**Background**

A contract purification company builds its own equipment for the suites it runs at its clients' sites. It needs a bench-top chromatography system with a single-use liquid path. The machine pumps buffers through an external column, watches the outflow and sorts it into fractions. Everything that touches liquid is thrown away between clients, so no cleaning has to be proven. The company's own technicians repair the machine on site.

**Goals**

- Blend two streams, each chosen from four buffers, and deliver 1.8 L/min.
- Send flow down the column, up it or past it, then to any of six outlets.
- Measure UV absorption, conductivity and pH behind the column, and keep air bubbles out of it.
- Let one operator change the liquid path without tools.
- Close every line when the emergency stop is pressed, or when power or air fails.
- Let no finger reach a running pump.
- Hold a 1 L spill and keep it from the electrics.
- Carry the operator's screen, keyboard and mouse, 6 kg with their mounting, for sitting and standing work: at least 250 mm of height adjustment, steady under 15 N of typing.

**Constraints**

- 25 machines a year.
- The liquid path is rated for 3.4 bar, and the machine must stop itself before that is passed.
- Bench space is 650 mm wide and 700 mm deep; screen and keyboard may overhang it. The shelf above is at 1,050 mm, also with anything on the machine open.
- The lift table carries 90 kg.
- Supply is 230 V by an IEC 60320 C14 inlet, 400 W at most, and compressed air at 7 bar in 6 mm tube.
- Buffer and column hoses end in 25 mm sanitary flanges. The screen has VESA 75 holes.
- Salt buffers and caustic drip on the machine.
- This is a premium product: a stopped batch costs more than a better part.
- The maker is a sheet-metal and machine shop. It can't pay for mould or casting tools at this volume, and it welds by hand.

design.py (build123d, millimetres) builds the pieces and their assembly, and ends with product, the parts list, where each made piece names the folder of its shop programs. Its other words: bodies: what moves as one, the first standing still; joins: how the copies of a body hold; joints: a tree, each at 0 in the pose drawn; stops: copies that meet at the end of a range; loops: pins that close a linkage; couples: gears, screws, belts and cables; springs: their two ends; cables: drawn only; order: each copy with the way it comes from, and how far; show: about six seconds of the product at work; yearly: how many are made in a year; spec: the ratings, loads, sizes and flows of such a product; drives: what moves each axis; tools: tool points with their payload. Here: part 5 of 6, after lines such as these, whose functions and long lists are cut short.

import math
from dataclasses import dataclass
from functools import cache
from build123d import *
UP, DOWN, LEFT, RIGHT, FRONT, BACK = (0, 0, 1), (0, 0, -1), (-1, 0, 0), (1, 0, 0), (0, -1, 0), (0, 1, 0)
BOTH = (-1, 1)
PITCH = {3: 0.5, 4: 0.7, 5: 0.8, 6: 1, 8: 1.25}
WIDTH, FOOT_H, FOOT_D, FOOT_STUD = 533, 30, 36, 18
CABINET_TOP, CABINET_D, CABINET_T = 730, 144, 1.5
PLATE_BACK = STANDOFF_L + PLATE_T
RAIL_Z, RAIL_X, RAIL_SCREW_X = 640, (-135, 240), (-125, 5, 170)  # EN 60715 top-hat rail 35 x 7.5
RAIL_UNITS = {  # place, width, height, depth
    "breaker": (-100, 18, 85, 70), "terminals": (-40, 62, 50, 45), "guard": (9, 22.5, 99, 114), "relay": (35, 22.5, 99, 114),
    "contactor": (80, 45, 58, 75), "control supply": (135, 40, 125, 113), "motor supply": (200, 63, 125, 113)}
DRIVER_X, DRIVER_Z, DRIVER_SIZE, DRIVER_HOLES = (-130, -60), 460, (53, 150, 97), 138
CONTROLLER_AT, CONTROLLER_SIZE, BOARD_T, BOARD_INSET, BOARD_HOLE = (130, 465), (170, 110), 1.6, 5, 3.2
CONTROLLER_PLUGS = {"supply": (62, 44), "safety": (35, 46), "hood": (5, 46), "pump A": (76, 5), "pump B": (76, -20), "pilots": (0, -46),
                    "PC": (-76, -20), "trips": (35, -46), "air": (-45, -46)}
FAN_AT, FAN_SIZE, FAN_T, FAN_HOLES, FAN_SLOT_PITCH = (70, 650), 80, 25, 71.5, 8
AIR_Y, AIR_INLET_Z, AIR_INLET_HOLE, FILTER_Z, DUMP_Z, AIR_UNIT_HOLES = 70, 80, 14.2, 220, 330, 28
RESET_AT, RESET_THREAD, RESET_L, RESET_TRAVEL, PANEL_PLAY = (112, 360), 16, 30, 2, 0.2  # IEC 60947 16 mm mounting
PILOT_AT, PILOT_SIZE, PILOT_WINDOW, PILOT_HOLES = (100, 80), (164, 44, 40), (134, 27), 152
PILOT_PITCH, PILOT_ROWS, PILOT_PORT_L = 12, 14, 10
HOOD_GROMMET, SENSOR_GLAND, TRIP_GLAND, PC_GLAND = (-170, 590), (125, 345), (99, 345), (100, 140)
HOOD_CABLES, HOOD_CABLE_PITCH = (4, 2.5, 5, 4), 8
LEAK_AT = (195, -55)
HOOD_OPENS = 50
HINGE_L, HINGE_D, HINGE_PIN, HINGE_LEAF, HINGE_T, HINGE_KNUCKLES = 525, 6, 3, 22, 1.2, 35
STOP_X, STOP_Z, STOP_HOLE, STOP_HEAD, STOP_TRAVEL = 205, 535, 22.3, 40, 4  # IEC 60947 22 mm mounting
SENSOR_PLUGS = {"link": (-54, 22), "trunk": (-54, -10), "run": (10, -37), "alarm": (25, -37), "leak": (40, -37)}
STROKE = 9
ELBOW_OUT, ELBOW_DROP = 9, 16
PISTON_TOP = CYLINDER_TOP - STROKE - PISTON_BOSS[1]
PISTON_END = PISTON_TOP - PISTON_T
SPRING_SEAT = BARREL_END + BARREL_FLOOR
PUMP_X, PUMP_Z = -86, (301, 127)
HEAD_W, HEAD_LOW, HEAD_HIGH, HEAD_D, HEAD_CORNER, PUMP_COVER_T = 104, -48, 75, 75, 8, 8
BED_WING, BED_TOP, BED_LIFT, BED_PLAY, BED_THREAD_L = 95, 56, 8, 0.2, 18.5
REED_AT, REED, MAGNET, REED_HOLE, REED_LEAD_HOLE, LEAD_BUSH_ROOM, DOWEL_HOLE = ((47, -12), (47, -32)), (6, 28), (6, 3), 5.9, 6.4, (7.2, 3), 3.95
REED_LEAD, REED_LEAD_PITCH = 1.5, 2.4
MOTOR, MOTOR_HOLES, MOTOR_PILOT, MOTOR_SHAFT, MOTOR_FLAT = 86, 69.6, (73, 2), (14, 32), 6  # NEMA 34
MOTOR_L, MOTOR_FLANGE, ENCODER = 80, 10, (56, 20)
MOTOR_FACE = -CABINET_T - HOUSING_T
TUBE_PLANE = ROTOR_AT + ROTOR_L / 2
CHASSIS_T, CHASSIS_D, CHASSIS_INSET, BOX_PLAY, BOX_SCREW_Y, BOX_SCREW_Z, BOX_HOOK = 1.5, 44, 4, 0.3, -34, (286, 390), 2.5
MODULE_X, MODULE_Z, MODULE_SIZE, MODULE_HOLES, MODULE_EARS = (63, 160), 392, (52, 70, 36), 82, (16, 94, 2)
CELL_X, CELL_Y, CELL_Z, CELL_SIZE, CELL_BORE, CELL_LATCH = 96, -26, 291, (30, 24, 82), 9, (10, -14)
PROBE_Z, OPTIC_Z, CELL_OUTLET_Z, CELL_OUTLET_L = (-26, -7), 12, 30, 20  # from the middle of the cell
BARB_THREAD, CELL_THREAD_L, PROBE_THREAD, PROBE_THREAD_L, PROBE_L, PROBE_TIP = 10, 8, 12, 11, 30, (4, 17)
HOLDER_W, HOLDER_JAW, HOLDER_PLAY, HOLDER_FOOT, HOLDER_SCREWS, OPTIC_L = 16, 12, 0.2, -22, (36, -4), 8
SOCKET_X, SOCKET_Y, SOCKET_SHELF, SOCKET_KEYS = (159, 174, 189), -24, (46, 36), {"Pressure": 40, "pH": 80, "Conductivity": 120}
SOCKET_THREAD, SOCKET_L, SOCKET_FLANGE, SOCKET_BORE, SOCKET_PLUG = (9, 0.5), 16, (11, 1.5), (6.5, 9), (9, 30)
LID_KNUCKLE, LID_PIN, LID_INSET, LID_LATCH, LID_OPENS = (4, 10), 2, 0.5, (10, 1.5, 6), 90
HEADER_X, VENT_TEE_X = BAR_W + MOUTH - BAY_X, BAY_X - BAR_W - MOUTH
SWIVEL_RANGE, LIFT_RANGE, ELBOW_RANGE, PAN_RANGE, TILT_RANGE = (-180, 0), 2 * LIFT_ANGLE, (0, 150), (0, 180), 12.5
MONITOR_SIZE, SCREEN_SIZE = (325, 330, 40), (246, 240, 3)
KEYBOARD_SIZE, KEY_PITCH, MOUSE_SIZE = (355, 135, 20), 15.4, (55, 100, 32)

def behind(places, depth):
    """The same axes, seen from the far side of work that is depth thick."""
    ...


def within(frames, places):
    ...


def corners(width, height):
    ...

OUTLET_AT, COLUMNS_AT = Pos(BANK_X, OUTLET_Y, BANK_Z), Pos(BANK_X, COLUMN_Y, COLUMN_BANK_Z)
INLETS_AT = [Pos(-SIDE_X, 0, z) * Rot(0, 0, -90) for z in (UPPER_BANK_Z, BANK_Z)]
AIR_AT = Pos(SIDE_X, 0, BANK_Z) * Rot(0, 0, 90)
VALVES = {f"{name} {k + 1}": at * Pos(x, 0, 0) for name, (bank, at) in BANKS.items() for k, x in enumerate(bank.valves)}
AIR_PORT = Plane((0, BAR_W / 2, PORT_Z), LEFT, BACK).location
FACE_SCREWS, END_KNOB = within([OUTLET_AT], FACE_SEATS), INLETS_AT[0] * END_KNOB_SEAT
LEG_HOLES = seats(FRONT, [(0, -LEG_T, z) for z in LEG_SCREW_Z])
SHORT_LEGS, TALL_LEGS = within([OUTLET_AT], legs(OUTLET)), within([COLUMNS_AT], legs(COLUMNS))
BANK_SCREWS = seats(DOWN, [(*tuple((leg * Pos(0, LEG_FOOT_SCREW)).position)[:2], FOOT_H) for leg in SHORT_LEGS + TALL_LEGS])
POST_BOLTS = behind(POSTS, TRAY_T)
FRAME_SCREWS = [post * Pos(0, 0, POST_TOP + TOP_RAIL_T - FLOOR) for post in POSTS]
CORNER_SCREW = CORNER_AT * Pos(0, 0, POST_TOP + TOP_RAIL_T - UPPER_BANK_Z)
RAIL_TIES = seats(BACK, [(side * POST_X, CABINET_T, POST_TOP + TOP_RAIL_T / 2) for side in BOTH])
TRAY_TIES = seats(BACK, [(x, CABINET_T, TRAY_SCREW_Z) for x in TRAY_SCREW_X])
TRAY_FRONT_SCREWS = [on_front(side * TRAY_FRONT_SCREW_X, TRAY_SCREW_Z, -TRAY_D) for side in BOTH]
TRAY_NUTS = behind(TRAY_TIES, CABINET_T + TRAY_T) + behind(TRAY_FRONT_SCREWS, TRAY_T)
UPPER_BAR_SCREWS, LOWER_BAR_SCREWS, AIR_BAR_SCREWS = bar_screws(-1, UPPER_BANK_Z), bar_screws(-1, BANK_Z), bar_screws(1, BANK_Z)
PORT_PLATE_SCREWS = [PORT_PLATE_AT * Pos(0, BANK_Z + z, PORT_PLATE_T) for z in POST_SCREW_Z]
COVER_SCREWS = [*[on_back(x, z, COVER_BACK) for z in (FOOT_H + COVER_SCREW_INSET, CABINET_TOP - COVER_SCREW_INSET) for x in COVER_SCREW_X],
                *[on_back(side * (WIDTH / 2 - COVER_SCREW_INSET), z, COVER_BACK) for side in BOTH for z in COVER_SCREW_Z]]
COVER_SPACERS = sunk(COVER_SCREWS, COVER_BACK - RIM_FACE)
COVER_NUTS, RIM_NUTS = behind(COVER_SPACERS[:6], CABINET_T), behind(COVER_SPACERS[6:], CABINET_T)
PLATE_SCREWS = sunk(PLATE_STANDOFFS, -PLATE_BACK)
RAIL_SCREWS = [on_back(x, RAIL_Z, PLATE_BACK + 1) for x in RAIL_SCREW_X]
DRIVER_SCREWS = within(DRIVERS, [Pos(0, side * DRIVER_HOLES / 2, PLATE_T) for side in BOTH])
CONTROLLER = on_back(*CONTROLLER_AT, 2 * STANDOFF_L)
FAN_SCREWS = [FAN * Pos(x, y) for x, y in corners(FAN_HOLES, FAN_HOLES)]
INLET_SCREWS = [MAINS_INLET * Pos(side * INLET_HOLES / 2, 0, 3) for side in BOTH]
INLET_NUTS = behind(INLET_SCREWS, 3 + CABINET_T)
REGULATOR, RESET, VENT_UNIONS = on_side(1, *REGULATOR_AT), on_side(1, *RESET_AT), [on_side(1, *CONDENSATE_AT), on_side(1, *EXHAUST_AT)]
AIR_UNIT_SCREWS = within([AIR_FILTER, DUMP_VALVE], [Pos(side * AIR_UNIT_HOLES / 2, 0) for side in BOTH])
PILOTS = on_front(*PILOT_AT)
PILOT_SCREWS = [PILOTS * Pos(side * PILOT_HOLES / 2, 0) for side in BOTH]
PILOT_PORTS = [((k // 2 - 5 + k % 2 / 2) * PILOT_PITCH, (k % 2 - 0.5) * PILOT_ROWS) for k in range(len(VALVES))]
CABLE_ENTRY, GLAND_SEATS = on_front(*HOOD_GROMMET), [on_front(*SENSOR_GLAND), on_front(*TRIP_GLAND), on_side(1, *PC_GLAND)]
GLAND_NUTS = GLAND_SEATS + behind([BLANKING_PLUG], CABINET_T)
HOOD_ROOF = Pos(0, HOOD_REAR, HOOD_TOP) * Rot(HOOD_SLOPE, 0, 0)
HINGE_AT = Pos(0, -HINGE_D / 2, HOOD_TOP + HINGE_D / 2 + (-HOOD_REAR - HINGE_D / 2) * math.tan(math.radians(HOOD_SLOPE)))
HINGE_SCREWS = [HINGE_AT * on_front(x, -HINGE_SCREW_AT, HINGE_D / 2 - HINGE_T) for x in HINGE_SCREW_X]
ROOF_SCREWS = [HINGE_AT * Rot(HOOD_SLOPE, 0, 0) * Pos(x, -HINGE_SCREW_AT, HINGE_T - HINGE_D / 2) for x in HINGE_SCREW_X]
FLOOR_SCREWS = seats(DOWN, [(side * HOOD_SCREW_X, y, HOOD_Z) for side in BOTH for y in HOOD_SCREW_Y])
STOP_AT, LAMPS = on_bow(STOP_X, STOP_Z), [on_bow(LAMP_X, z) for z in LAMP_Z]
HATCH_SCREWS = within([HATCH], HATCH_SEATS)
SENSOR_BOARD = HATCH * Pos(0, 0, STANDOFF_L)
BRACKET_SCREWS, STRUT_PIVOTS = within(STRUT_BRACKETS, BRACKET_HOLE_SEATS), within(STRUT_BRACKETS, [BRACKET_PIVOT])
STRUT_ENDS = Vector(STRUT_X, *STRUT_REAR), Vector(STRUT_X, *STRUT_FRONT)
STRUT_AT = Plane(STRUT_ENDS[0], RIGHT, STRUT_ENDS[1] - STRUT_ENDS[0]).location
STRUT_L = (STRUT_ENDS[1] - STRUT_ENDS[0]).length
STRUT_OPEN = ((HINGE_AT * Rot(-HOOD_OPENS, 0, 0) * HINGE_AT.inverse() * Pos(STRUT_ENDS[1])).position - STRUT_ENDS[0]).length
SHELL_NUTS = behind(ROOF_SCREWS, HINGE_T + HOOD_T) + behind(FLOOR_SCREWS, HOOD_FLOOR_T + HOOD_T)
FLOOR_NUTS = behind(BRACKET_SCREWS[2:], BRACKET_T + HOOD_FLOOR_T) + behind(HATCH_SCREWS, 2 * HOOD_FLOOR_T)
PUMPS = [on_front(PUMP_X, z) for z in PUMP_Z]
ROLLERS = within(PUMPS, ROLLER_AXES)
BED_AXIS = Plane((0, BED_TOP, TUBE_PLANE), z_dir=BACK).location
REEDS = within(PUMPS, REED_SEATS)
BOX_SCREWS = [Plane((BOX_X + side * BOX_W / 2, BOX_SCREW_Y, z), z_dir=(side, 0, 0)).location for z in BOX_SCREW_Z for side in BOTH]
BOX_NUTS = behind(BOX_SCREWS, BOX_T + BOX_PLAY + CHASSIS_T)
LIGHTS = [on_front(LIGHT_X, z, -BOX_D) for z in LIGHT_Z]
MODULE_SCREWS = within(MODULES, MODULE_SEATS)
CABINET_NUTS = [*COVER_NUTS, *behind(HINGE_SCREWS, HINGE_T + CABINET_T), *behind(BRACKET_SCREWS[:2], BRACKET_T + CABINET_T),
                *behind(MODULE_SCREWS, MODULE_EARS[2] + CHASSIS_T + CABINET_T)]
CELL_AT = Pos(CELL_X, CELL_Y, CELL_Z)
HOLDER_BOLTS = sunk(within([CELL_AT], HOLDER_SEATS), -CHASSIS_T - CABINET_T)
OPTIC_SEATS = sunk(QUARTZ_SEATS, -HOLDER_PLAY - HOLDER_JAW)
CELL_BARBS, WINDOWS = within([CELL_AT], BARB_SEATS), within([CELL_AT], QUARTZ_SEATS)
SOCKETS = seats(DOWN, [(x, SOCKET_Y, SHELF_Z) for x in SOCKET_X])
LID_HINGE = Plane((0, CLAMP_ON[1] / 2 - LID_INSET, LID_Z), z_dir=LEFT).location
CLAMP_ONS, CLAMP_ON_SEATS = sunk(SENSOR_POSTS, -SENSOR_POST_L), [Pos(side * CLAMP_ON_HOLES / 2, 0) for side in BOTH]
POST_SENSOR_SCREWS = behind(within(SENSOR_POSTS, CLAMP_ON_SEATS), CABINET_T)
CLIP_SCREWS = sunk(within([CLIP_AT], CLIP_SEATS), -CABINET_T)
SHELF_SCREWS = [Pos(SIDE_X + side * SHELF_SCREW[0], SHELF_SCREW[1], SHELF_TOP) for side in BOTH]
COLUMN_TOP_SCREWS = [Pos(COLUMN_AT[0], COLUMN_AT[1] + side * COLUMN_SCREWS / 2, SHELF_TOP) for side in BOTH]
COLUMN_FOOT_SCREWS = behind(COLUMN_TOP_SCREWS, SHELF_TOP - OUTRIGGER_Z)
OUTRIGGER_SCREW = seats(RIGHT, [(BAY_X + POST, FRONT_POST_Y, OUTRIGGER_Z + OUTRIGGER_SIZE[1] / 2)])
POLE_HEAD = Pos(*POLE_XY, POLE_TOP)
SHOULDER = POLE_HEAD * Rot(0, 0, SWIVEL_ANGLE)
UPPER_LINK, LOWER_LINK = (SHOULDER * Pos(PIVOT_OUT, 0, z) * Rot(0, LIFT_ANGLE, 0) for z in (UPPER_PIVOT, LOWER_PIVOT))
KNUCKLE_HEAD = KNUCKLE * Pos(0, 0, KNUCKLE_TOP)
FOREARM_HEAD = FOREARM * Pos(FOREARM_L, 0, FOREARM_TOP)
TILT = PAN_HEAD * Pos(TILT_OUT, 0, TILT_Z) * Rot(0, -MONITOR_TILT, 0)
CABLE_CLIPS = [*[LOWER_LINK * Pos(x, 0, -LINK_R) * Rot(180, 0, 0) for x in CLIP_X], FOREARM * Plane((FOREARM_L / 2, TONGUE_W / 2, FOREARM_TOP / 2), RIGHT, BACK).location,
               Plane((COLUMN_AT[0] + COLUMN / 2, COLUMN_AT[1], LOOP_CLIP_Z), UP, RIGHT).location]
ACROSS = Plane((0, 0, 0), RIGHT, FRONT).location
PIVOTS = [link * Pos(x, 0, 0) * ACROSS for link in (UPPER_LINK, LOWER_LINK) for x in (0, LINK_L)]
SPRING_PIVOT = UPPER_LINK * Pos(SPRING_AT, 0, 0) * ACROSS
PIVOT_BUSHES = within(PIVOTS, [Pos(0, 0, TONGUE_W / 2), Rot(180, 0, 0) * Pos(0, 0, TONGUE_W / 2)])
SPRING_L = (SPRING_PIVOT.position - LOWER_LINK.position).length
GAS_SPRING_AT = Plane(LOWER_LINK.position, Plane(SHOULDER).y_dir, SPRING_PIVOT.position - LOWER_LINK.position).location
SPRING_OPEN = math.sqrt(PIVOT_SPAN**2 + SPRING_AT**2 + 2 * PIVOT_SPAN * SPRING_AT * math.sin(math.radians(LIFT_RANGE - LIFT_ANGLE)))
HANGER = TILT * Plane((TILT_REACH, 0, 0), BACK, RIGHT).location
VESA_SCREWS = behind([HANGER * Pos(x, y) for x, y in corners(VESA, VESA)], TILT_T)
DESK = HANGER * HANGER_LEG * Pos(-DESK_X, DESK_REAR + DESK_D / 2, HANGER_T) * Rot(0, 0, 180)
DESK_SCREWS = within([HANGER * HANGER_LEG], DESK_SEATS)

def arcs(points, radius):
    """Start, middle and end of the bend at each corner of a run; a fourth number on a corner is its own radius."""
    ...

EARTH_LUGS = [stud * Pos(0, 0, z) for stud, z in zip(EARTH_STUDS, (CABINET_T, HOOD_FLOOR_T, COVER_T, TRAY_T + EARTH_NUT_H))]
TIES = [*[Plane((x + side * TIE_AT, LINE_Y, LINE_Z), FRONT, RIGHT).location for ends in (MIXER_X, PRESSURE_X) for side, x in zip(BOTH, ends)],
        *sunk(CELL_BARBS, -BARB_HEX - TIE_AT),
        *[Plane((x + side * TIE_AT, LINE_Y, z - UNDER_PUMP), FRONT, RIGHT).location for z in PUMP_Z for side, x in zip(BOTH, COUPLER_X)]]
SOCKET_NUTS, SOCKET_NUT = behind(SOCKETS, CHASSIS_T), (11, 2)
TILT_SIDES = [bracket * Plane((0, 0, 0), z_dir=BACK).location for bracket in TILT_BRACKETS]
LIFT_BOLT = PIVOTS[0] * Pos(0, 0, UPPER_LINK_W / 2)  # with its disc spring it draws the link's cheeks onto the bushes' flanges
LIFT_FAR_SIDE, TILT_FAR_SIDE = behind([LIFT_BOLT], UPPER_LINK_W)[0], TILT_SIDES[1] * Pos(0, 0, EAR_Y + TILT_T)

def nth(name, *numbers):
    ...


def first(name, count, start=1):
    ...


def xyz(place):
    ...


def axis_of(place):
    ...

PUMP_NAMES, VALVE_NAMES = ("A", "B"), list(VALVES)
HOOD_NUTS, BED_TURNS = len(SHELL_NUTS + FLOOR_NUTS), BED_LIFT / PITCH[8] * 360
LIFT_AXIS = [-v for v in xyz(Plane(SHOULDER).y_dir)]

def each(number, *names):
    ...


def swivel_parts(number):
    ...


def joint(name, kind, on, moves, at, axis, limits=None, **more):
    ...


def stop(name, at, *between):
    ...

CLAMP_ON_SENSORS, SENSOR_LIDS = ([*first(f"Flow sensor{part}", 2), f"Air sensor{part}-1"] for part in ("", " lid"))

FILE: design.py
bodies = {
    "frame": ["Base tray-1"],
    "hood": [*each(1, "Hood shell", "Hood front", "Hood floor", "Board hatch", "Hood leaf", "Stop switch", "Stop nut", "Run lamp", "Sensor board"),
             *first("Hood nut", HOOD_NUTS), *first("Floor screw", 10), *first("Hinge screw", 5, 6), *first("Alarm lamp", 2), *first("Lamp nut", 3),
             *first("Board standoff", 4, 7), *first("Board screw", 4, 7), *nth("Bracket screw", 3, 4), "Grommet-1",
             *each(2, "Strut bracket", "Strut pivot", "Strut nut", "Earth stud", "Earth lug", "Earth nut")],
    "stop button": ["Stop button-1"], "reset button": ["Reset button-1"], "strut rod": ["Strut rod-1"], "strut tube": ["Strut tube-1"],
    "shoulder": ["Arm shoulder-1", "Swivel plug-1", *nth("Pivot bush", 1, 2, 5, 6)],
    "upper link": ["Upper link-1", "Lift bolt-1", "Lift washer-1", "Lift disc-1", "Lift nut-1", *first("Upper pin", 2), *first("Eye spacer", 2)],
    "lower link": ["Lower link-1", *first("Lower pin", 2), *first("Cable clip", 2)],
    "spring rod": ["Gas spring rod-1"], "spring tube": ["Gas spring tube-1"],
    "knuckle": ["Arm knuckle-1", *nth("Pivot bush", 3, 4, 7, 8), *swivel_parts(2)],
    "forearm": ["Forearm-1", "Swivel plug-2", "Cable clip-3", *swivel_parts(3)],
    "pan head": ["Pan head-1", "Swivel plug-3", "Tilt stop-1", *first("Friction washer", 2)],
    "monitor": [*each(1, "Tilt bolt", "Tilt disc", "Tilt nut", "Keyboard hanger", "Panel PC", "Screen", "Keyboard tray", "Keyboard", "Mouse"),
                *first("Tilt bracket", 2), *first("VESA screw", 4), *first("Keyboard tray screw", 4)],
}
joints, stops, couples, springs, drives = [], [], [], [], []
# Each pump gives 6.8 mL a turn, 2 L/min at 300 rpm. Its rotor, coupling, motor and head screws are set in threadlocker.
for n, (side, pump) in enumerate(zip(PUMP_NAMES, PUMPS), 1):
    rotor, bed, screw = f"rotor {side}", f"bed {side}", f"bed screw {side}"
    bodies[rotor] = [*each(n, "Pump shaft", "Rotor key", "Pump rotor", "Rotor washer", "Rotor screw", "Coupling", "Coupling screw", "Motor rotor"),
                     *first("Shaft bearing inner", 2, 2 * n - 1), *first("Roller pin", 3, 3 * n - 2), *first("Roller spacer", 3, 3 * n - 2),
                     *first("Roller bearing inner", 6, 6 * n - 5), *first("Roller shim", 6, 6 * n - 5)]
    bodies[bed], bodies[screw] = each(n, "Pump bed"), each(n, "Bed screw")
    joints += [joint(f"pump {side}", "hinge", "frame", rotor, pump * Pos(0, 0, TUBE_PLANE), BACK),
               joint(screw, "hinge", "frame", screw, pump * BED_AXIS, DOWN, (0, BED_TURNS)),
               joint(bed, "slide", "frame", bed, pump * BED_AXIS, UP, (0, BED_LIFT))]
    couples.append({"follows": bed, "drive": screw, "ratio": PITCH[8] / 360, "between": each(n, "Pump bed", "Bed screw")})
    stops += [stop(bed, 0, *each(n, "Pump bed", "Pump body")), stop(bed, BED_LIFT, *each(n, "Pump bed", "Bed screw"))]
    drives.append({"joint": f"pump {side}", "by": each(n, "Motor stator", "Motor rotor"), "rated": 3, "peak": 4.5, "speed": 1800})
    for k in range(3 * n - 2, 3 * n + 1):
        bodies[f"roller {k}"] = [f"Pump roller-{k}", *first("Roller bearing outer", 2, 2 * k - 1)]
        joints.append(joint(f"roller {k}", "hinge", rotor, f"roller {k}", ROLLERS[k - 1], BACK))
# Tube and mixer hold 17 mL between the air sensor and the vent's tee, 0.5 s at the full 2 L/min. In 0.3 s of that, air 1 shuts and air 2
# opens, and the bubble is pumped out of the vent. A tube set is laid in with all valves held open.
for n, (name, station) in enumerate(VALVES.items(), 1):
    bodies[name] = each(n, "Valve plunger", "Rod seal", "Piston seal")
    joints.append(joint(name, "slide", "frame", name, station * Pos(0, 0, PISTON_TOP), UP, (0, STROKE)))
    springs.append({"copy": f"Valve spring-{n}", "from": ["frame", xyz(station * Pos(0, 0, SPRING_SEAT))], "to": [name, xyz(station * Pos(0, 0, PISTON_END))]})
    drives.append({"joint": name, "by": each(n, "Valve barrel", "Valve plunger"), "rated": 245, "peak": 245, "speed": 30})
for name, place, lid, sensor in zip(("flow lid A", "flow lid B", "air lid"), CLAMP_ONS, SENSOR_LIDS, CLAMP_ON_SENSORS):
    bodies[name] = [lid]
    joints.append(joint(name, "hinge", "frame", name, place * LID_HINGE, axis_of(place * LID_HINGE), (0, LID_OPENS), holds_by=[lid, sensor]))
    stops += [stop(name, end, lid, sensor) for end in (0, LID_OPENS)]
joints += [
    joint("hood", "hinge", "frame", "hood", HINGE_AT, LEFT, (0, HOOD_OPENS), holds_by=["Strut rod-1", "Strut tube-1"]),
    joint("strut swing", "hinge", "frame", "strut rod", STRUT_ENDS[0], LEFT),
    joint("strut stroke", "slide", "strut rod", "strut tube", STRUT_ENDS[0], axis_of(STRUT_AT), (0, round(STRUT_OPEN - STRUT_L, 2))),
    joint("emergency stop", "slide", "hood", "stop button", STOP_AT, axis_of(behind([STOP_AT], 0)[0]), (0, STOP_TRAVEL)),
    joint("reset", "slide", "frame", "reset button", RESET, LEFT, (0, RESET_TRAVEL)),
    joint("swivel", "hinge", "frame", "shoulder", POLE_HEAD, UP, SWIVEL_RANGE, after={"pan": 90}, holds_by=["Thrust washer-1", "Arm shoulder-1"]),
    joint("lift", "hinge", "shoulder", "upper link", UPPER_LINK, LIFT_AXIS, (0, LIFT_RANGE), holds_by=["Gas spring rod-1", "Gas spring tube-1"]),
    joint("lower link", "hinge", "shoulder", "lower link", LOWER_LINK, LIFT_AXIS),
    joint("level", "hinge", "upper link", "knuckle", PIVOTS[1], LIFT_AXIS),
    joint("spring swing", "hinge", "shoulder", "spring rod", LOWER_LINK, LIFT_AXIS),
    joint("spring stroke", "slide", "spring rod", "spring tube", LOWER_LINK, axis_of(GAS_SPRING_AT), (0, round(SPRING_OPEN - SPRING_L, 2))),
    joint("elbow", "hinge", "knuckle", "forearm", KNUCKLE_HEAD, UP, ELBOW_RANGE, after={"swivel": -70}, holds_by=["Thrust washer-2", "Forearm-1"]),
    joint("pan", "hinge", "forearm", "pan head", FOREARM_HEAD, UP, PAN_RANGE, holds_by=["Thrust washer-3", "Pan head-1"]),
    # 150 N on its lever clamp the tilt with 7 kN. It then holds 42 N m: its own 7 N m, and 105 N on the front edge of the keyboard.
    joint("tilt", "hinge", "pan head", "monitor", TILT, axis_of(TILT * ACROSS), (-TILT_RANGE, TILT_RANGE), after={"pan": 40},
          holds_by=["Friction washer-1", "Tilt bracket-1"]),
]
loops = [
    {"between": ["strut tube", "hood"], "at": xyz(STRUT_ENDS[1]), "axis": list(LEFT)},
    {"between": ["lower link", "knuckle"], "at": xyz(PIVOTS[3]), "axis": LIFT_AXIS},
    {"between": ["spring tube", "upper link"], "at": xyz(SPRING_PIVOT), "axis": LIFT_AXIS},
]
stops += [
    stop("hood", 0, "Hood floor-1", "Bumper-1"), stop("hood", HOOD_OPENS, "Strut rod-1", "Strut tube-1"),
    stop("emergency stop", STOP_TRAVEL, "Stop button-1", "Stop switch-1"), stop("reset", RESET_TRAVEL, "Reset button-1", "Reset switch-1"),
    *[stop("lift", end, "Upper link-1", "Lower link-1") for end in (0, LIFT_RANGE)],
    *[stop("swivel", end, "Arm pole-1", "Arm shoulder-1") for end in SWIVEL_RANGE],
    *[stop("elbow", end, "Arm knuckle-1", "Forearm-1") for end in ELBOW_RANGE],
    *[stop("pan", end, "Forearm-1", "Pan head-1") for end in PAN_RANGE],
    *[stop("tilt", side * TILT_RANGE, "Tilt stop-1", "Tilt bracket-1") for side in BOTH],
]

# ---------------------------------------------------------------- joins


def joined(kind, copies, host):
    return [[copy, host, kind] for copy in copies]


def paired(kind, name, host, count, per_host=1):
    return [[f"{name}-{k + 1}", f"{host}-{k // per_host + 1}", kind] for k in range(count)]


joins = [
    *joined("weld", first("Side rail", 2), "Front rail-1"), ["Hood front-1", "Hood shell-1", "weld"],
    *joined("weld", first("Foot bracket", 2) + first("Side rim", 2), "Cabinet-1"),
    *joined("press", [*first("Tray nut", len(TRAY_NUTS)), "Earth stud-4"], "Base tray-1"), ["Earth stud-3", "Rear cover-1", "press"],
    *[[f"Leg nut-{n}", leg, "press"] for n, leg in enumerate(first("Short leg", 4) + first("Tall leg", 4), 1)],
    *joined("press", [*first("Cabinet nut", len(CABINET_NUTS)), *first("Inlet nut", 2), *first("Plate standoff", 6), "Earth stud-1"], "Cabinet-1"),
    *joined("press", first("Rim nut", 2), "Side rim-1"), *joined("press", first("Rim nut", 2, 3), "Side rim-2"),
    *joined("press", [*first("Board standoff", 6), *first("Rail nut", 3), *first("Driver nut", 4)], "Gear plate-1"),
    *joined("press", first("Board standoff", 4, 7), "Board hatch-1"), *joined("press", first("Chassis nut", 4), "Sensor chassis-1"),
    ["Knob nut-1", "Photometer cover-1", "press"],
    *joined("press", first("Hood nut", len(SHELL_NUTS)), "Hood shell-1"),
    *joined("press", [*first("Hood nut", len(FLOOR_NUTS), len(SHELL_NUTS) + 1), "Earth stud-2"], "Hood floor-1"),
    *joined("snap", ["Cable entry-1", *first("Lead bush", len(REEDS))], "Cabinet-1"), ["Grommet-1", "Hood floor-1", "snap"],
    *joined("snap", first("Light bar", 2), "Photometer cover-1"), ["Mixer-1", "Mixer clip-1", "snap"],
    *joined("snap", each(1, "Breaker", "Terminals", "Guard relay", "Safety relay", "Contactor", "Control supply", "Motor supply"), "DIN rail-1"),
    *joined("glue", first("Bumper", 2), "Front rail-1"), *joined("glue", each(1, "Base tray", "Cabinet"), "Tray seal-1"),
    *joined("glue", [*first("Corner seal", 2), "Cover gasket-1"], "Cabinet-1"), *[[f"{name} plug-1", f"{name} socket-1", "snap"] for name in SOCKET_KEYS],
    *paired("press", "Cover switch", "Pump body", 4, 2), *paired("press", "Cover magnet", "Pump cover", 4, 2), ["Screen-1", "Panel PC-1", "glue"],
    *joined("glue", first("Cable clip", 2), "Lower link-1"), ["Cable clip-3", "Forearm-1", "glue"], ["Cable clip-4", "Arm column-1", "glue"],
    *paired("press", "Shaft bearing inner", "Pump shaft", 4, 2),
    *paired("press", "Shaft seal", "Pump body", 2), *paired("press", "Cover dowel", "Pump body", 4, 2),
    *paired("press", "Roller pin", "Pump rotor", 6, 3), *paired("press", "Roller bearing outer", "Pump roller", 12, 2),
    *joined("press", ["Supply manifold-1", "Link tube-1"], "Mixer-1"), *joined("press", ["Link tube-1", "Column manifold-1"], "Pressure sensor-1"),
    *[[tube, f"Tube coupler-{n}", "press"] for n, side in enumerate(PUMP_NAMES, 1) for tube in (f"Inlet manifold {side}-1", "Supply manifold-1")],
    ["Column manifold-1", "Cell barb-1", "press"], ["Fraction manifold-1", "Cell barb-2", "press"],
    ["Drain hose-1", "Drain elbow-1", "press"], ["Drain hose-1", "Drain cock-1", "press"],
    *[[f"Tube tie-{n}", f"{tube}-1", "tie"] for n, tube in enumerate(
        ("Supply manifold", "Link tube", "Link tube", "Column manifold", "Column manifold", "Fraction manifold",
         "Inlet manifold A", "Supply manifold", "Inlet manifold B", "Supply manifold"), 1)],
    *[[f"Swivel pin-{n}", host, "press"] for n, host in enumerate(("Arm pole-1", "Arm knuckle-1", "Forearm-1"), 1)],
    *[[f"Swivel plug-{n}", host, "press"] for n, host in enumerate(("Arm shoulder-1", "Forearm-1", "Pan head-1"), 1)],
    *joined("press", nth("Pivot bush", 1, 2, 5, 6), "Arm shoulder-1"), *joined("press", nth("Pivot bush", 3, 4, 7, 8), "Arm knuckle-1"),
    *joined("press", first("Upper pin", 2), "Upper link-1"), *joined("press", first("Lower pin", 2), "Lower link-1"),
    ["Tilt stop-1", "Pan head-1", "press"], *joined("rests", each(1, "Keyboard", "Mouse"), "Keyboard tray-1"),
]

# ---------------------------------------------------------------- order of assembly


def put(copies, way=None, travel=30):
    step = {"put": [copies] if isinstance(copies, str) else copies}
    return step | {"from": axis_of(way) if isinstance(way, Location) else list(way), "travel": travel} if way else step


def fit(name, places, travel=20, start=1):
    """Copies that go in along their own axes: one step for each direction."""
    ways = {}
    for n, place in enumerate(places, start):
        ways.setdefault(tuple(axis_of(place)), []).append(f"{name}-{n}")
    return [put(copies, way, travel) for way, copies in ways.items()]


def lifted_in(copies, side):
    return {"put": copies, "path": [[0, 0, 21], [80 * v for v in side]]}


def group(name, *steps):
    return {"group": name, "steps": list(steps)}


def bank_steps(name, bar, at, *more):
    numbers = [n for n, valve in enumerate(VALVE_NAMES, 1) if valve.startswith(name)]
    plungers = [group(f"plunger {n}", put(f"Valve plunger-{n}"), put(f"Rod seal-{n}", UP, 20), put(f"Piston seal-{n}", DOWN, 12)) for n in numbers]
    cartridges = [group(f"cartridge {n}", put(f"Valve barrel-{n}"), put(f"Barrel seal-{n}", UP, 5), put(f"Valve spring-{n}", UP, 72), put(f"@plunger {n}", UP, 25))
                  for n in numbers]
    return [*plungers, *cartridges, group(
        f"{name} bank", put(bar), *[put(f"@cartridge {n}", DOWN, 35) for n in numbers], put(nth("Air elbow", *numbers), at * AIR_PORT, 10), *more)]


def leg_steps(name, places, before):
    ready = [group(f"leg {before + n}", put(f"{name}-{n}"), put(f"Leg nut-{before + n}", UP, 5)) for n in range(1, len(places) + 1)]
    return [*ready, *[put(f"@leg {before + n}", place * LEG_HOLES[0], 40) for n, place in enumerate(places, 1)],
            *fit("Leg screw", within(places, LEG_HOLES), 15, 2 * before + 1)]


def roller_steps(k):
    front, rear = 2 * k, 2 * k - 1
    return group(f"roller {k}", put(f"Pump roller-{k}"), put(each(rear, "Roller bearing inner", "Roller bearing outer"), BACK, 8),
                 put(f"Roller spacer-{k}", FRONT, 18), put(each(front, "Roller bearing inner", "Roller bearing outer"), FRONT, 8),
                 put(f"Roller shim-{rear}", BACK, 3), put(f"Roller shim-{front}", FRONT, 3))


def pump_steps(n):
    rollers, pump = range(3 * n - 2, 3 * n + 1), PUMPS[n - 1]
    outward = {k: xyz((ROLLERS[k - 1].position - (pump * Pos(0, 0, TUBE_PLANE)).position).normalized()) for k in rollers}
    return [
        group(f"shaft {n}", put(f"Pump shaft-{n}"), put(each(2 * n - 1, "Shaft bearing inner", "Shaft bearing outer"), BACK, 20),
              put(each(2 * n, "Shaft bearing inner", "Shaft bearing outer"), FRONT, 45)),
        group(f"spindle {n}", put(f"Bearing housing-{n}"), put(f"@shaft {n}", FRONT, 35)),
        put(f"@spindle {n}", BACK, 75),
        group(f"head {n}", put(f"Pump body-{n}"), put(f"Shaft seal-{n}", FRONT, 45), put(f"Head seal-{n}", BACK, 5), put(first("Cover dowel", 2, 2 * n - 1), FRONT, 12),
              put(first("Cover switch", 2, 2 * n - 1), FRONT, 30)),
        put(f"@head {n}", FRONT, 72), put(first("Head washer", 4, 4 * n - 3), FRONT, 45), put(first("Head screw", 4, 4 * n - 3), FRONT, 60),
        group(f"bed {n}", put(f"Pump bed-{n}"), put(f"Bed screw-{n}", UP, 10)), put(f"@bed {n}", FRONT, 40),
        *[roller_steps(k) for k in rollers],
        group(f"rotor {n}", put(f"Pump rotor-{n}"), *[step for k in rollers for step in (put(f"@roller {k}", outward[k], 20), put(f"Roller pin-{k}", FRONT, 30))]),
        put(f"Rotor key-{n}", RIGHT, 5), put(f"@rotor {n}", FRONT, 35), put(f"Rotor washer-{n}", FRONT, 10), put(f"Rotor screw-{n}", FRONT, 15),
        group(f"motor {n}", put(each(n, "Motor stator", "Motor rotor")), put(f"Coupling-{n}", FRONT, 30), put(f"Coupling screw-{n}", RIGHT, 10)),
        put(f"@motor {n}", BACK, 45), put(first("Motor screw", 4, 4 * n - 3), BACK, 25),
    ]


def swivel_steps(n):
    return [put(f"Swivel pin-{n}", UP, 26), put(f"Swivel bush-{n}", UP, 55)]


def tension_steps(n):
    return [put(copy, UP, 50) for copy in each(n, "Thrust washer", "Wave washer", "Swivel nut", "Swivel plug")]


def bush_steps(*numbers):
    return [put(f"Pivot bush-{n}", PIVOT_BUSHES[n - 1], 10) for n in numbers]


UNDER_LEAF = xyz(Plane(HOOD_ROOF).y_dir * -HINGE_LEAF)
order = [
    put("Base tray-1"), *fit("Tray nut", TRAY_NUTS, 10), put("Earth stud-4", FRONT, 14), put("Earth nut-5", BACK, 12),
    *fit("Tray screw", TRAY_FRONT_SCREWS, 10, len(TRAY_TIES) + 1),
    put(first("Foot", 2), DOWN, 20), put(first("Foot nut", 2), UP, 18),
    put("Leak probe-1", UP), put("Leak probe screw-1", DOWN, 12), put("Tray drain-1", UP, 15), put("Drain elbow-1", DOWN, 12),
    *bank_steps("column", "Column bar-1", COLUMNS_AT, *leg_steps("Tall leg", TALL_LEGS, 4)), put("@column bank", UP, 40),
    *bank_steps("outlet", "Outlet bar-1", OUTLET_AT, *leg_steps("Short leg", SHORT_LEGS, 0), *fit("Face screw", FACE_SCREWS, 8)), put("@outlet bank", UP, 180),
    *fit("Bank screw", BANK_SCREWS, 10),
    put([*first("Left post", 2), "Arm post-1", "Right post-1"], UP), *fit("Post bolt", POST_BOLTS),
    put("Drain hose-1", RIGHT, 25), put("Drain cock-1", RIGHT, 20),
    *bank_steps("inlet B", "Inlet bar-2", INLETS_AT[1]), put("@inlet B bank", UP, 400), *fit("Bar screw", LOWER_BAR_SCREWS, 35, 5),
    *bank_steps("inlet A", "Inlet bar-1", INLETS_AT[0]), put("@inlet A bank", UP, 180), *fit("Bar screw", UPPER_BAR_SCREWS, 35),
    *bank_steps("air", "Air bar-1", AIR_AT, put("Port plate-1", RIGHT, 10), *fit("Port plate screw", PORT_PLATE_SCREWS, 12)),
    put("@air bank", UP, 400), *fit("Bar screw", AIR_BAR_SCREWS, 35, 9),
    put("Corner block-1", UP, 70), put("Block screw-1", FRONT, 10), put("Bar knob-1", FRONT, 14),
    group("top frame", put("Front rail-1"), put(first("Side rail", 2), BACK, 10), put(first("Bumper", 2), UP, 5)),
    put("@top frame", UP), *fit("Frame screw", FRAME_SCREWS + [CORNER_SCREW], 30),

    group("cabinet", put("Cabinet-1"), *[{"put": [f"Foot bracket-{n}"], "path": [[-25 * side, 0, 20], [0, 75, 0]]} for n, side in enumerate(BOTH, 1)],
          put(first("Side rim", 2), BACK, 10),
          *[{"put": nuts, "path": [[0, -5, 0], [15 * v for v in inward], [0, 15, 0]]}
            for nuts, inward in ((first("Cabinet nut", 3), UP), (first("Cabinet nut", 3, 4), DOWN), (first("Rim nut", 2), RIGHT), (first("Rim nut", 2, 3), LEFT))],
          {"put": first("Corner seal", 2), "in_place": "poured"},
          *fit("Cabinet nut", CABINET_NUTS[len(COVER_NUTS):], 5, len(COVER_NUTS) + 1), *fit("Inlet nut", INLET_NUTS, 5), put(first("Plate standoff", 6), FRONT, 12),
          put("Earth stud-1", DOWN, 14), put("Cable entry-1", FRONT, 8), put(first("Lead bush", len(REEDS)), BACK, 6),
          *fit("Cable gland", behind(GLAND_SEATS, 0), 25), put("Blanking plug-1", FRONT, 10), *fit("Gland nut", GLAND_NUTS, 8),
          put(first("Foot", 2, 3), DOWN, 20), *[{"put": [f"Foot nut-{n}"], "path": [[0, 0, 20], [-15 * side, 0, 0]]} for n, side in enumerate(BOTH, 3)],
          put("Earth lug-1", UP, 12), put("Earth nut-1", UP, 12),
          group("chassis", put("Sensor chassis-1"), *fit("Chassis nut", BOX_NUTS, 5), put([f"{name} socket-1" for name in SOCKET_KEYS], DOWN, 18),
                *fit("Socket nut", SOCKET_NUTS, 16)),
          put("@chassis", FRONT, 10), put(each(1, "Transmitter", "Photometer"), FRONT, 45),
          group("holder", put("Cell holder-1"), *fit("Fibre head", within([CELL_AT], OPTIC_SEATS), 12)), put("@holder", FRONT, 45),
          put("Mixer clip-1", FRONT, 10), *fit("Sensor screw", MODULE_SCREWS + CLIP_SCREWS, 12), *fit("Holder screw", HOLDER_BOLTS, 14),
          put(first("Sensor post", 3), FRONT, 10), *[put(list(unit), FRONT, 10) for unit in zip(CLAMP_ON_SENSORS, SENSOR_LIDS)],
          *fit("Clamp-on screw", POST_SENSOR_SCREWS, 55),
          put("Fan-1", RIGHT, 25), put("Mains inlet-1", LEFT, 40), *fit("Inlet screw", INLET_SCREWS, 10),
          put(["Air inlet-1", *first("Vent union", 2)], RIGHT, 25), put(["Air inlet nut-1", *first("Vent union nut", 2)], LEFT, 22),
          put(each(1, "Reset switch", "Reset button"), RIGHT, 32), put("Reset nut-1", LEFT, 32),
          group("valve island", put("Pilot manifold-1"), put("Pilot seal-1", FRONT, 15)), put("@valve island", BACK, 15),
          {"put": each(1, "Air filter", "Regulator", "Dump valve"), "path": [[-45, 0, 0], [0, 110, 0]]}, put("Regulator nut-1", RIGHT, 25),
          *fit("Wall screw", FAN_SCREWS + AIR_UNIT_SCREWS + PILOT_SCREWS, 12),
          *pump_steps(1), *pump_steps(2)),
    put("@cabinet", BACK, 100), *fit("Rail tie", RAIL_TIES, 10),
    *[{"put": copies, "path": [[0, 90, 0], [0, 0, 20]]} for copies in (first("Tray screw", len(TRAY_TIES)), ["Earth lug-4"], ["Earth nut-4"])],
    {"put": ["Tray seal-1"], "in_place": "poured"},
    put("Strut bracket-1", FRONT, 10), *fit("Bracket screw", BRACKET_SCREWS[:2], 10),
    group("gear plate", put("Gear plate-1"), put([*first("Board standoff", 6), *first("Rail nut", 3), *first("Driver nut", 4)], FRONT, 12),
          put("DIN rail-1", BACK, 10), *fit("DIN rail screw", RAIL_SCREWS, 10),
          put(each(1, "Motor supply", "Control supply", "Contactor", "Safety relay", "Guard relay", "Terminals", "Breaker"), BACK, 10),
          put(first("Stepper driver", 2), BACK, 10), *fit("Driver screw", DRIVER_SCREWS, 10), put("Controller board-1", BACK, 10), put(first("Board screw", 6), BACK, 10)),
    {"put": ["@gear plate"], "path": [[0, 5, 0], [8, 0, 0], [0, 100, 0], [-8, 0, 0], [0, 45, 0]]}, *fit("Plate screw", PLATE_SCREWS, 12),
    put("Cover gasket-1", BACK, 10), *fit("Cover spacer", COVER_SPACERS, 5),
    group("rear cover", put("Rear cover-1"), put("Earth stud-3", BACK, 14), put("Earth lug-3", FRONT, 12), put("Earth nut-3", FRONT, 12)),
    put("@rear cover", BACK, 30), *fit("Cover screw", COVER_SCREWS, 10),

    # The tube set comes closed, tied and sterilised, and is changed as one with its cell and mixer. These two go into their holders first,
    # then the tubes are laid into the open slots and sensors by hand, and its three leads are plugged in under the sensor box.
    group("flow cell", put("Flow cell-1"), *fit("Window seal", WINDOWS, 12), *fit("Quartz rod", WINDOWS, 16), *fit("Window lock", WINDOWS, 8),
          *fit("Cell barb", CELL_BARBS, 10), put(each(1, "Conductivity probe", "pH probe"), LEFT, 20)),
    put("@flow cell", FRONT, 40), put("Cell latch-1", FRONT, 40),
    group("mixer line", put("Mixer-1"), put("Link tube-1", RIGHT, 16), put("Pressure sensor-1", RIGHT, 16)), put("@mixer line", FRONT, 25),
    *[{"put": [f"{name} manifold-1"], "in_place": "threaded"} for name in ("Fraction", "Column", "Supply")],
    {"put": first("Tube coupler", 2), "path": [[-16, 0, 0], [0, 0, 12]]}, *[{"put": [f"Inlet manifold {side}-1"], "in_place": "threaded"} for side in PUMP_NAMES],
    {"put": first("Tube tie", len(TIES)), "in_place": "tied"},
    *[{"put": [f"{name} plug-1"], "path": [[0, 0, -12], [SOCKET_X[-1] - x, -15, 0]]} for name, x in zip(SOCKET_KEYS, SOCKET_X)],
    *[step for n in (1, 2) for step in (group(f"cover {n}", put(f"Pump cover-{n}"), put(first("Cover magnet", 2, 2 * n - 1), BACK, 5)),
                                        {"put": [f"@cover {n}"], "path": [[0, -22, 0], [0, 0, 660]]})],
    put(first("Pump latch", 2), FRONT, 22),
    group("photometer cover", put("Photometer cover-1"), *fit("Light bar", LIGHTS, 12), put("Knob nut-1", BACK, 5), put("Cover knob-1", FRONT, 8)),
    put("@photometer cover", FRONT, 55), *fit("Photometer cover screw", BOX_SCREWS[2:], 8),
    {"put": ["Cell cover-1"], "path": [[0, 0, BOX_HOOK], [0, -55, 0]]}, *fit("Cell cover screw", BOX_SCREWS[:2], 8),
    lifted_in(["Outlet anvil-1"], FRONT), put("Column anvil-1", UP, 320), lifted_in(first("Inlet anvil", 2), LEFT), lifted_in(["Air anvil-1"], RIGHT),
    put(first("Anvil screw", 4), UP, 320), lifted_in([*first("Anvil screw", 5, 5), "Anvil knob-1"], LEFT), lifted_in([*first("Anvil screw", 2, 10), "Anvil knob-2"], RIGHT),

    group("outrigger", put("Outrigger-1"), put("Arm column-1", UP, 10), *fit("Column foot screw", COLUMN_FOOT_SCREWS, 42), put("Leveller-1", DOWN, 17),
          put("Cable clip-4", RIGHT, 10)),
    put("@outrigger", FRONT, 40), *fit("Outrigger screw", OUTRIGGER_SCREW, 37),
    put("Pole shelf-1", FRONT, 50), *fit("Column top screw", COLUMN_TOP_SCREWS, 27), *fit("Shelf screw", SHELF_SCREWS, 22),
    group("pole", put("Arm pole-1"), *swivel_steps(1)), put("@pole", UP, 10), put(first("Pole screw", 4), UP, 18),
    group("knuckle", put("Arm knuckle-1"), *bush_steps(3, 4, 7, 8), *swivel_steps(2)),
    group("lift", put("Arm shoulder-1"), *bush_steps(1, 2, 5, 6), put("Lower link-1", DOWN, 40),
          put(["Gas spring rod-1", "Gas spring tube-1"], xyz(Plane(SHOULDER).x_dir), 60), put("Lower pin-1", PIVOTS[2], 38),
          put("@knuckle", xyz(Plane(SHOULDER).x_dir), 60), put("Lower pin-2", PIVOTS[3], 38),
          put("Eye spacer-1", SPRING_PIVOT, 20), put("Eye spacer-2", behind([SPRING_PIVOT], 0)[0], 20),
          put("Upper link-1", UP, 70), put(first("Upper pin", 2), PIVOTS[0], 43),
          put("Lift washer-1", LIFT_BOLT, 5), put("Lift bolt-1", LIFT_BOLT, 52), put("Lift disc-1", LIFT_FAR_SIDE, 12), put("Lift nut-1", LIFT_FAR_SIDE, 12),
          put(first("Cable clip", 2), CABLE_CLIPS[0], 10)),
    put("@lift", UP, 55), *tension_steps(1),
    group("forearm", put("Forearm-1"), *swivel_steps(3), put("Cable clip-3", CABLE_CLIPS[2], 10)), put("@forearm", UP, 55), *tension_steps(2),
    group("monitor", put("Pan head-1"), *fit("Friction washer", TILT_SIDES, 5), *fit("Tilt bracket", TILT_SIDES, 10), put("Tilt bolt-1", TILT_SIDES[0], 47),
          put("Tilt disc-1", TILT_SIDES[1], 15), put("Tilt nut-1", TILT_SIDES[1], 15), put("Tilt stop-1", TILT_SIDES[0], 34), put("Keyboard hanger-1", HANGER, 10),
          put(["Panel PC-1", "Screen-1"], HANGER, 10), *fit("VESA screw", VESA_SCREWS, 18),
          put("Keyboard tray-1", DESK, 10), *fit("Keyboard tray screw", DESK_SCREWS, 10)),
    put("@monitor", UP, 55), *tension_steps(3), put(each(1, "Keyboard", "Mouse"), DESK, 20),

    put(["Fixed leaf-1", "Hood leaf-1"], FRONT, 10), *fit("Hinge screw", HINGE_SCREWS, 10),
    group("hood floor", put("Hood floor-1"), *fit("Hood nut", FLOOR_NUTS, 5, len(SHELL_NUTS) + 1),
          put("Earth stud-2", DOWN, 14), put("Grommet-1", FRONT, 8), put("Earth lug-2", UP, 12), put("Earth nut-2", UP, 12),
          put("Strut bracket-2", DOWN, 10), *fit("Bracket screw", BRACKET_SCREWS[2:], 10, 3)),
    group("hood", put("Hood shell-1"), *fit("Hood nut", SHELL_NUTS, 5), put("Hood front-1", FRONT, 10),
          put(["Stop switch-1", "Stop button-1"], STOP_AT, 48), put("Stop nut-1", behind([STOP_AT], 0)[0], 46),
          put("Run lamp-1", LAMPS[0], 20), *fit("Alarm lamp", LAMPS[1:]), *fit("Lamp nut", behind(LAMPS, 0)),
          put("@hood floor", DOWN, 160), *fit("Floor screw", FLOOR_SCREWS, 10),
          group("hatch", put("Board hatch-1"), put(first("Board standoff", 4, 7), DOWN, 12), put("Sensor board-1", UP, 10), put(first("Board screw", 4, 7), UP, 10)),
          put("@hatch", DOWN, 30), *fit("Floor screw", HATCH_SCREWS, 10, len(FLOOR_SCREWS) + 1)),
    {"put": ["@hood"], "path": [UNDER_LEAF, [0, 0, 60]]}, *fit("Hinge screw", ROOF_SCREWS, 10, 6),
    put(["Strut rod-1", "Strut tube-1"], LEFT, 60), put(first("Strut pivot", 2), LEFT, 24), put(first("Strut nut", 2), RIGHT, 10),
]

# ---------------------------------------------------------------- at work


def flow_path(*open_valves):
    return {name: 0 if name in open_valves else STROKE for name in VALVE_NAMES}


DOWN_COLUMN, UP_COLUMN = ("air 1", "column 3", "column 1"), ("air 1", "column 2", "column 4")
show = [
    {"move": flow_path("inlet A 1", "inlet B 1", *DOWN_COLUMN, "outlet 1"), "light": True, "seconds": 0.5},
    {"move": {"pump A": 1080, "pump B": 360}, "seconds": 1.2, "steady": True},
    {"move": flow_path("inlet A 2", "inlet B 3", *UP_COLUMN, "outlet 4"), "seconds": 0.4},
    {"move": {"pump A": 1440, "pump B": 1440, "swivel": 0, "lift": 55, "pan": 15}, "seconds": 1.4, "steady": True},
    {"move": {"swivel": -25, "elbow": 30, "pan": 5, "tilt": -8, "hood": 40, "pump A": 2160, "pump B": 2160}, "seconds": 1.4},
    {"move": {"swivel": 0, "elbow": 0, "pan": 0, "tilt": 0, "lift": 0, "hood": 0, "pump A": 2880, "pump B": 2880}, "seconds": 1.4},
]

# ---------------------------------------------------------------- cables and air lines


def run(d, *points, body="frame", frame=Location()):
    """The points of a cable that goes round the given corners, on bends of a good three diameters."""
    spots = [(frame * Pos(*point)).position for point in points]
    start, bends, end = arcs(spots, 3.2 * d)
    ways = [(b - a).normalized() for a, b in zip(spots, spots[1:])]
    stations = [(start, ways[0]), *[station for k, arc in enumerate(bends) for station in ((arc[0], ways[k]), (arc[2], ways[k + 1]))], (end, ways[-1])]
    return [[body, xyz(spot), xyz(way)] for spot, way in stations]


def cable(d, colour, *points, **place):
    return {"d": d, "finish": f"{colour} plastic", "through": run(d, *points, **place)}


def crossing(d, colour, *runs):
    return {"d": d, "finish": f"{colour} plastic", "through": [station for stations in runs for station in stations]}


def wires(colours, y, *corners_xz):
    """Wires of 1.5 mm2 side by side, in planes across the cabinet."""
    return [cable(2.5, colour, *[(x, y + 4 * k, z) for x, z in corners_xz]) for k, colour in enumerate(colours)]


def terminal(name, end, shift=0):
    """x and z of the upper (1) or lower (-1) row of terminals of a unit on the rail."""
    return RAIL_UNITS[name][0] + shift, RAIL_Z + end * RAIL_UNITS[name][2] / 2


def bridge(start, level, end):
    return start, (start[0], level), (end[0], level), end


def deep(y, *corners_xz):
    return [(x, y, z) for x, z in corners_xz]


def plug(name):
    return tuple((CONTROLLER * Pos(*CONTROLLER_PLUGS[name], BOARD_T)).position)


def hood_plug(name, shift=0):
    return tuple((SENSOR_BOARD * Pos(*SENSOR_PLUGS[name], BOARD_T) * Pos(shift, 0)).position)


def off_board(name, y):
    x, _, z = plug(name)
    return plug(name), (x, y, z)


MAINS, DIRECT, EARTH = ("brown", "blue"), ("red", "black"), ("#9bc53d",)
INLET_BACK, DRIVER_TOP, DRIVER_FOOT, DRIVER_BACK = 35 - WIDTH / 2, DRIVER_Z + 63, DRIVER_Z - 63, PLATE_BACK + DRIVER_SIZE[2]
ABOVE_UNITS, BELOW_UNITS, ENCODER_Y = 713, 566, MOTOR_L - MOTOR_FACE + ENCODER[1] / 2
DRIVER_A, DRIVER_B = DRIVER_X[1] - 10, DRIVER_X[0] - 15
MODULE_FOOT, TRANSMITTER_SIDE, PHOTOMETER_SIDE = MODULE_Z - MODULE_SIZE[1] / 2, MODULE_X[0] + MODULE_SIZE[0] / 2, MODULE_X[1] - MODULE_SIZE[0] / 2
LUG_ENDS = [tuple((lug * Pos(0, 14, 2)).position) for lug in EARTH_LUGS]
FIBRE_X = [(CELL_AT * place * Pos(0, 0, OPTIC_L / 2)).position.X for place in OPTIC_SEATS]
FIBRE_Z, PROBE_END = CELL_Z + OPTIC_Z, CELL_X - CELL_SIZE[0] / 2 - PROBE_L
HOOD_WAYS = [(HOOD_GROMMET[0] + x, HOOD_GROMMET[1] + z) for x, z in corners(HOOD_CABLE_PITCH, HOOD_CABLE_PITCH)]


def into_hood(colour, way, cabinet_side, hood_side):
    """Gripped in the cabinet's cable entry; the loop in the hood pays out through its grommet as it opens."""
    d, (x, z) = HOOD_CABLES[way], HOOD_WAYS[way]
    return crossing(d, colour, run(d, *cabinet_side, (x, 0, z)), run(d, (x, -22, z), (x, -150 - 8 * way, z), *hood_side, body="hood"))


def up_the_wall(x, y, z):
    return (x, y, z), (x, y, MODULE_FOOT)


def pilot_line(port, valve):
    """From a valve's elbow down, across the tray, and into its port on the valve island."""
    x, y, z = start = tuple((VALVES[valve] * AIR_PORT * Pos(0, -ELBOW_DROP, ELBOW_OUT)).position)
    px, py, pz = end = tuple((PILOTS * Pos(*PILOT_PORTS[port], PILOT_PORT_L)).position)
    k = int(valve[-1]) - 1
    lane, level, front, behind_tube, beside_pumps = -27 + 5 * k, 305 - 6 * k, -56, HEADER_X - 11, PUMP_X - HEAD_W / 2 - 6.5
    ways = {
        "inlet A": [(x, y, level), (behind_tube, y + 16, level), (behind_tube, lane, level), (beside_pumps, lane, level), (beside_pumps, lane, 44),
                    (px, lane, 44), (px, front, 44), (px, front, pz)],
        "inlet B": [(x, y, 40), (px, y, 40), (px, front + 4, 40), (px, front + 4, pz)],
        "column": [(x, y, 114), (px, -70, 114), (px, -70, pz)],
        "outlet": [(x, y, 46), (14 * k - 50, -200, 46), (px, -100, 46), (px, -100, pz)],
        "air": [(x, y, pz), (px, y + 28, pz)],
    }
    return cable(4, "light grey" if "inlet" in valve else "red" if "air" in valve else "black", start, *ways[valve[:-2]], end)


def through_clip(n, body):
    return run(6, (-10, 0, 5), (10, 0, 5), body=body, frame=CABLE_CLIPS[n])


def cover_lead(reed, x, side):
    """From a pump's cover switch, in through the cabinet's front and up to the guard relay."""
    start, relay = tuple((reed * Pos(0, side * REED_LEAD_PITCH / 2, -REED[1])).position), terminal("guard", -1)
    return cable(REED_LEAD, DIRECT[side > 0], start, *deep(26 + side, (start[0], start[2]), (x, start[2]), (x, 560), (relay[0], 560), relay))


def to_plug(colour, n, *points):
    """The lead of a throw-away sensor, which comes up into its plug from a drip loop."""
    x, y, z = tail = tuple((SOCKETS[n] * Pos(0, 0, SOCKET_FLANGE[1] + SOCKET_PLUG[1])).position)
    return cable(3, colour, *points, (x, y, points[-1][2]), tail)


def probe_lead(colour, n, z, drop, level):
    """Out of the foot of the cell's cover, and along under it in front of the tubes."""
    lane, before = -40, SOCKET_X[n] - 14
    return to_plug(colour, n, *deep(CELL_Y, (PROBE_END, CELL_Z + z), (drop, CELL_Z + z), (drop, level)),
                   *deep(lane, (drop + 20, level), (before, level), (before, 202)))


PILOT_ORDER = [name for bank in ("inlet A", "inlet B", "column", "outlet", "air") for name in VALVE_NAMES if name.startswith(bank)]
LEAK_CORD = [(LEAK_AT[0] - 13, LEAK_AT[1]), (-200, LEAK_AT[1]), (-200, -190), (195, -190), (195, -276), (-200, -276)]  # under pumps and banks
UNION_END, AIR_UNIT_X = WIDTH / 2 - 20, WIDTH / 2 - CABINET_T - 20
PC_FOOT, DESK_BACK = -MONITOR_SIZE[1] / 2, KEYBOARD_SIZE[1] / 2

# Rails. Mains 230 V 6 A: inlet with switch and fuse, breaker, both supplies; earth to a stud each on cabinet, hood, rear cover and tray.
# 48 V 5 A: motor supply, contactor, two stepper drivers (4 A peak in a winding, 2 A each from the rail), a 6 mm motor cable and an
# encoder cable from each driver to its motor, step and direction from the controller.
# 24 V 5 A: control supply, terminals, then fan, both relays and controller. The controller feeds the 21 pilot solenoids (20 mA each), the PC and the sensor board.
# Flow, air and leak sensors each have a lead to the transmitter; the pH, conductivity and pressure sensors
# plug into keyed sockets that are wired to it. Their signals reach the sensor board as 4 to 20 mA. The six-core trip cable brings the
# transmitter's bubble contact and both poles of its 3 bar relay straight to the controller.
# Guard: each pump cover has two switches and the 3 bar relay two poles, one in each channel of the guard relay. When that opens, one
# contact drops the contactor and the other cuts the 5 V of the drivers' step inputs; the air stays on. It closes again only by the reset
# button, and only if both channels and the contactor's mirror contact had fallen back. A pressure trip opens both channels, as a cover
# does: the operator lets the pressure off through air 2, and presses reset.
# The stop button opens the safety relay: the contactor drops the 48 V, the dump valve vents the air, and every valve springs shut.
# The controller reads both relays, the contactor's signal contact (by a two-core lead of its own), each driver's alarm and the air
# pressure switch; each of them ends a run until it is started anew.
# Air: inlet, filter, regulator, dump valve, valve island; condensate and exhaust are piped out through the right wall.
cables = [
    *wires(MAINS, 70, (INLET_BACK, 122), (-205, 122), (-205, BELOW_UNITS), (terminal("breaker", -1)[0], BELOW_UNITS), terminal("breaker", -1)),
    *wires(MAINS, 58, *bridge(terminal("breaker", 1), ABOVE_UNITS, terminal("control supply", 1))),
    *wires(MAINS, 70, *bridge(terminal("breaker", 1), ABOVE_UNITS + 6, terminal("motor supply", 1))),
    cable(2.5, *EARTH, (INLET_BACK, 75, 95), (-210, 75, 95), (-210, 100, 95), (-210, 100, LUG_ENDS[0][2]), (LUG_ENDS[0][0], 100, LUG_ENDS[0][2]), LUG_ENDS[0]),
    cable(2.5, *EARTH, (INLET_BACK, 62, 95), (-198, 62, 95), (-198, 62, 558), (-65, 50, 558), *deep(50, terminal("terminals", -1, -25))),
    cable(2.5, *EARTH, *deep(44, terminal("terminals", -1, -25), (-65, 548), (-190, 548), (-190, 220)), (*LUG_ENDS[2][:2], 170), LUG_ENDS[2]),
    cable(2.5, *EARTH, *deep(58, terminal("terminals", -1, -25), (-65, 552), (-194, 552), (-194, 78)), (*LUG_ENDS[3][:2], 78), LUG_ENDS[3]),
    *[cover_lead(reed, -24 + 4 * k, side) for k, reed in enumerate(REEDS) for side in BOTH],
    *wires(EARTH, 50, *bridge(terminal("terminals", 1, -25), ABOVE_UNITS, terminal("control supply", 1))),
    *wires(EARTH, 45, *bridge(terminal("terminals", 1, -20), ABOVE_UNITS, terminal("motor supply", 1))),
    *wires(DIRECT, 46, *bridge(terminal("control supply", -1), BELOW_UNITS, terminal("terminals", -1, 25))),
    *wires(DIRECT, 30, *bridge(terminal("terminals", 1, 25), 700, terminal("relay", 1))),
    *wires(DIRECT, 38, *bridge(terminal("terminals", 1, 20), 700, terminal("guard", 1))),
    *wires(DIRECT, 80, *bridge(terminal("relay", 1), 700, terminal("guard", 1))),
    *wires(DIRECT, 66, *bridge(terminal("guard", 1), 700, terminal("contactor", 1, 10))),
    *wires(("white", "white"), 58, *bridge(terminal("guard", 1), 700, terminal("contactor", 1, -10))),
    *wires(DIRECT, RESET_AT[0] - 2, (WIDTH / 2 - RESET_L, RESET_AT[1]), (terminal("guard", -1)[0], RESET_AT[1]), terminal("guard", -1)),
    *wires(DIRECT, 70, *bridge(terminal("motor supply", -1), BELOW_UNITS, terminal("contactor", -1, 12))),
    *wires(DIRECT, 68, *bridge(terminal("contactor", -1, -12), 552, (DRIVER_A, DRIVER_TOP))),
    *wires(DIRECT, 77, *bridge(terminal("contactor", -1, -12), 552, (DRIVER_B, DRIVER_TOP))),
    *wires(DIRECT, 33, terminal("terminals", 1, -10), (-50, 700), (-225, 700), (-225, 676), (CABINET_T + FAN_T - WIDTH / 2, 676)),
    cable(5, "black", *deep(44, terminal("terminals", -1, 10), (-30, plug("supply")[2] + 44), (plug("supply")[0], plug("supply")[2] + 44)), *off_board("supply", 44)[::-1]),
    *[cable(3, "grey", *deep(y, terminal(name, -1), (RAIL_UNITS[name][0], plug("safety")[2])), *off_board("safety", y)[::-1]) for name, y in (("relay", 60), ("guard", 86))],
    cable(3, "grey", *deep(56, (plug("safety")[0], terminal("contactor", -1)[1])), *off_board("safety", 56)[::-1]),
    cable(3, "grey", *deep(-14, (TRANSMITTER_SIDE - 1, 372), (TRIP_GLAND[0], 372), TRIP_GLAND), *deep(40, TRIP_GLAND), *off_board("trips", 40)[::-1]),
    cable(3, "grey", *deep(AIR_Y, (205, DUMP_Z + 14), (205, 385), (plug("air")[0], 385)), *off_board("air", AIR_Y)[::-1]),
    cable(4, "black", *deep(100, terminal("relay", -1), (RAIL_UNITS["relay"][0], DUMP_Z), (170, DUMP_Z)), *deep(AIR_Y, (170, DUMP_Z), (WIDTH / 2 - CABINET_T - 70, DUMP_Z))),
    *[cable(4, "grey", *off_board(f"pump {side}", 126), (x, 126, plug(f"pump {side}")[2]), (x, DRIVER_BACK, plug(f"pump {side}")[2])) for side, x in zip(PUMP_NAMES, (DRIVER_A, DRIVER_B))],
    cable(6, "black", *deep(60, (DRIVER_A, DRIVER_FOOT), (DRIVER_A, PUMP_Z[0] + MOTOR / 2))),
    cable(6, "black", *deep(60, (DRIVER_B - 5, DRIVER_FOOT), (DRIVER_B - 5, PUMP_Z[1]), (PUMP_X - MOTOR / 2, PUMP_Z[1]))),
    cable(3.5, "grey", *deep(95, (DRIVER_A, DRIVER_FOOT), (DRIVER_A, 370)), *deep(ENCODER_Y, (DRIVER_A, 370), (DRIVER_A, PUMP_Z[0] + ENCODER[0] / 2))),
    cable(3.5, "grey", *deep(95, (DRIVER_B, DRIVER_FOOT), (DRIVER_B, 370)), *deep(ENCODER_Y, (DRIVER_B, 370), (DRIVER_B, PUMP_Z[1]), (PUMP_X - ENCODER[0] / 2, PUMP_Z[1]))),
    cable(6, "grey", *off_board("pilots", 65), (plug("pilots")[0], 65, 130), (plug("pilots")[0], 25, 130), (plug("pilots")[0], 25, PILOT_AT[1] + PILOT_SIZE[1] / 2)),

    into_hood("grey", 0, [*off_board("hood", 38), *deep(38, (plug("hood")[0], 540), (HOOD_WAYS[0][0], 540), HOOD_WAYS[0])],
              [(HOOD_WAYS[0][0], -150, 510), (*hood_plug("link")[:2], 510), hood_plug("link")]),
    into_hood(*EARTH, 1, [*deep(30, terminal("terminals", -1, -25), (-65, 582), (-130, 582), HOOD_WAYS[1])],
              [(-120, -158, HOOD_WAYS[1][1]), (-120, -158, 490), (LUG_ENDS[1][0], -85, 490), (LUG_ENDS[1][0], -85, LUG_ENDS[1][2]), LUG_ENDS[1]]),
    into_hood("black", 2, [*deep(-26, (TRANSMITTER_SIDE - 1, 385), (SENSOR_GLAND[0], 385), SENSOR_GLAND),
                           *deep(54, SENSOR_GLAND, (10, SENSOR_GLAND[1]), (10, 545), (HOOD_WAYS[2][0], 545), HOOD_WAYS[2])],
              [(HOOD_WAYS[2][0], -166, 520), (*hood_plug("trunk")[:2], 520), hood_plug("trunk")]),
    into_hood("yellow", 3, deep(22, terminal("relay", -1), (RAIL_UNITS["relay"][0], 574), (-130, 574), HOOD_WAYS[3]),
              [(100, -300, STOP_Z), *[tuple((STOP_AT * Pos(0, 0, z)).position) for z in (-80, -45)]]),
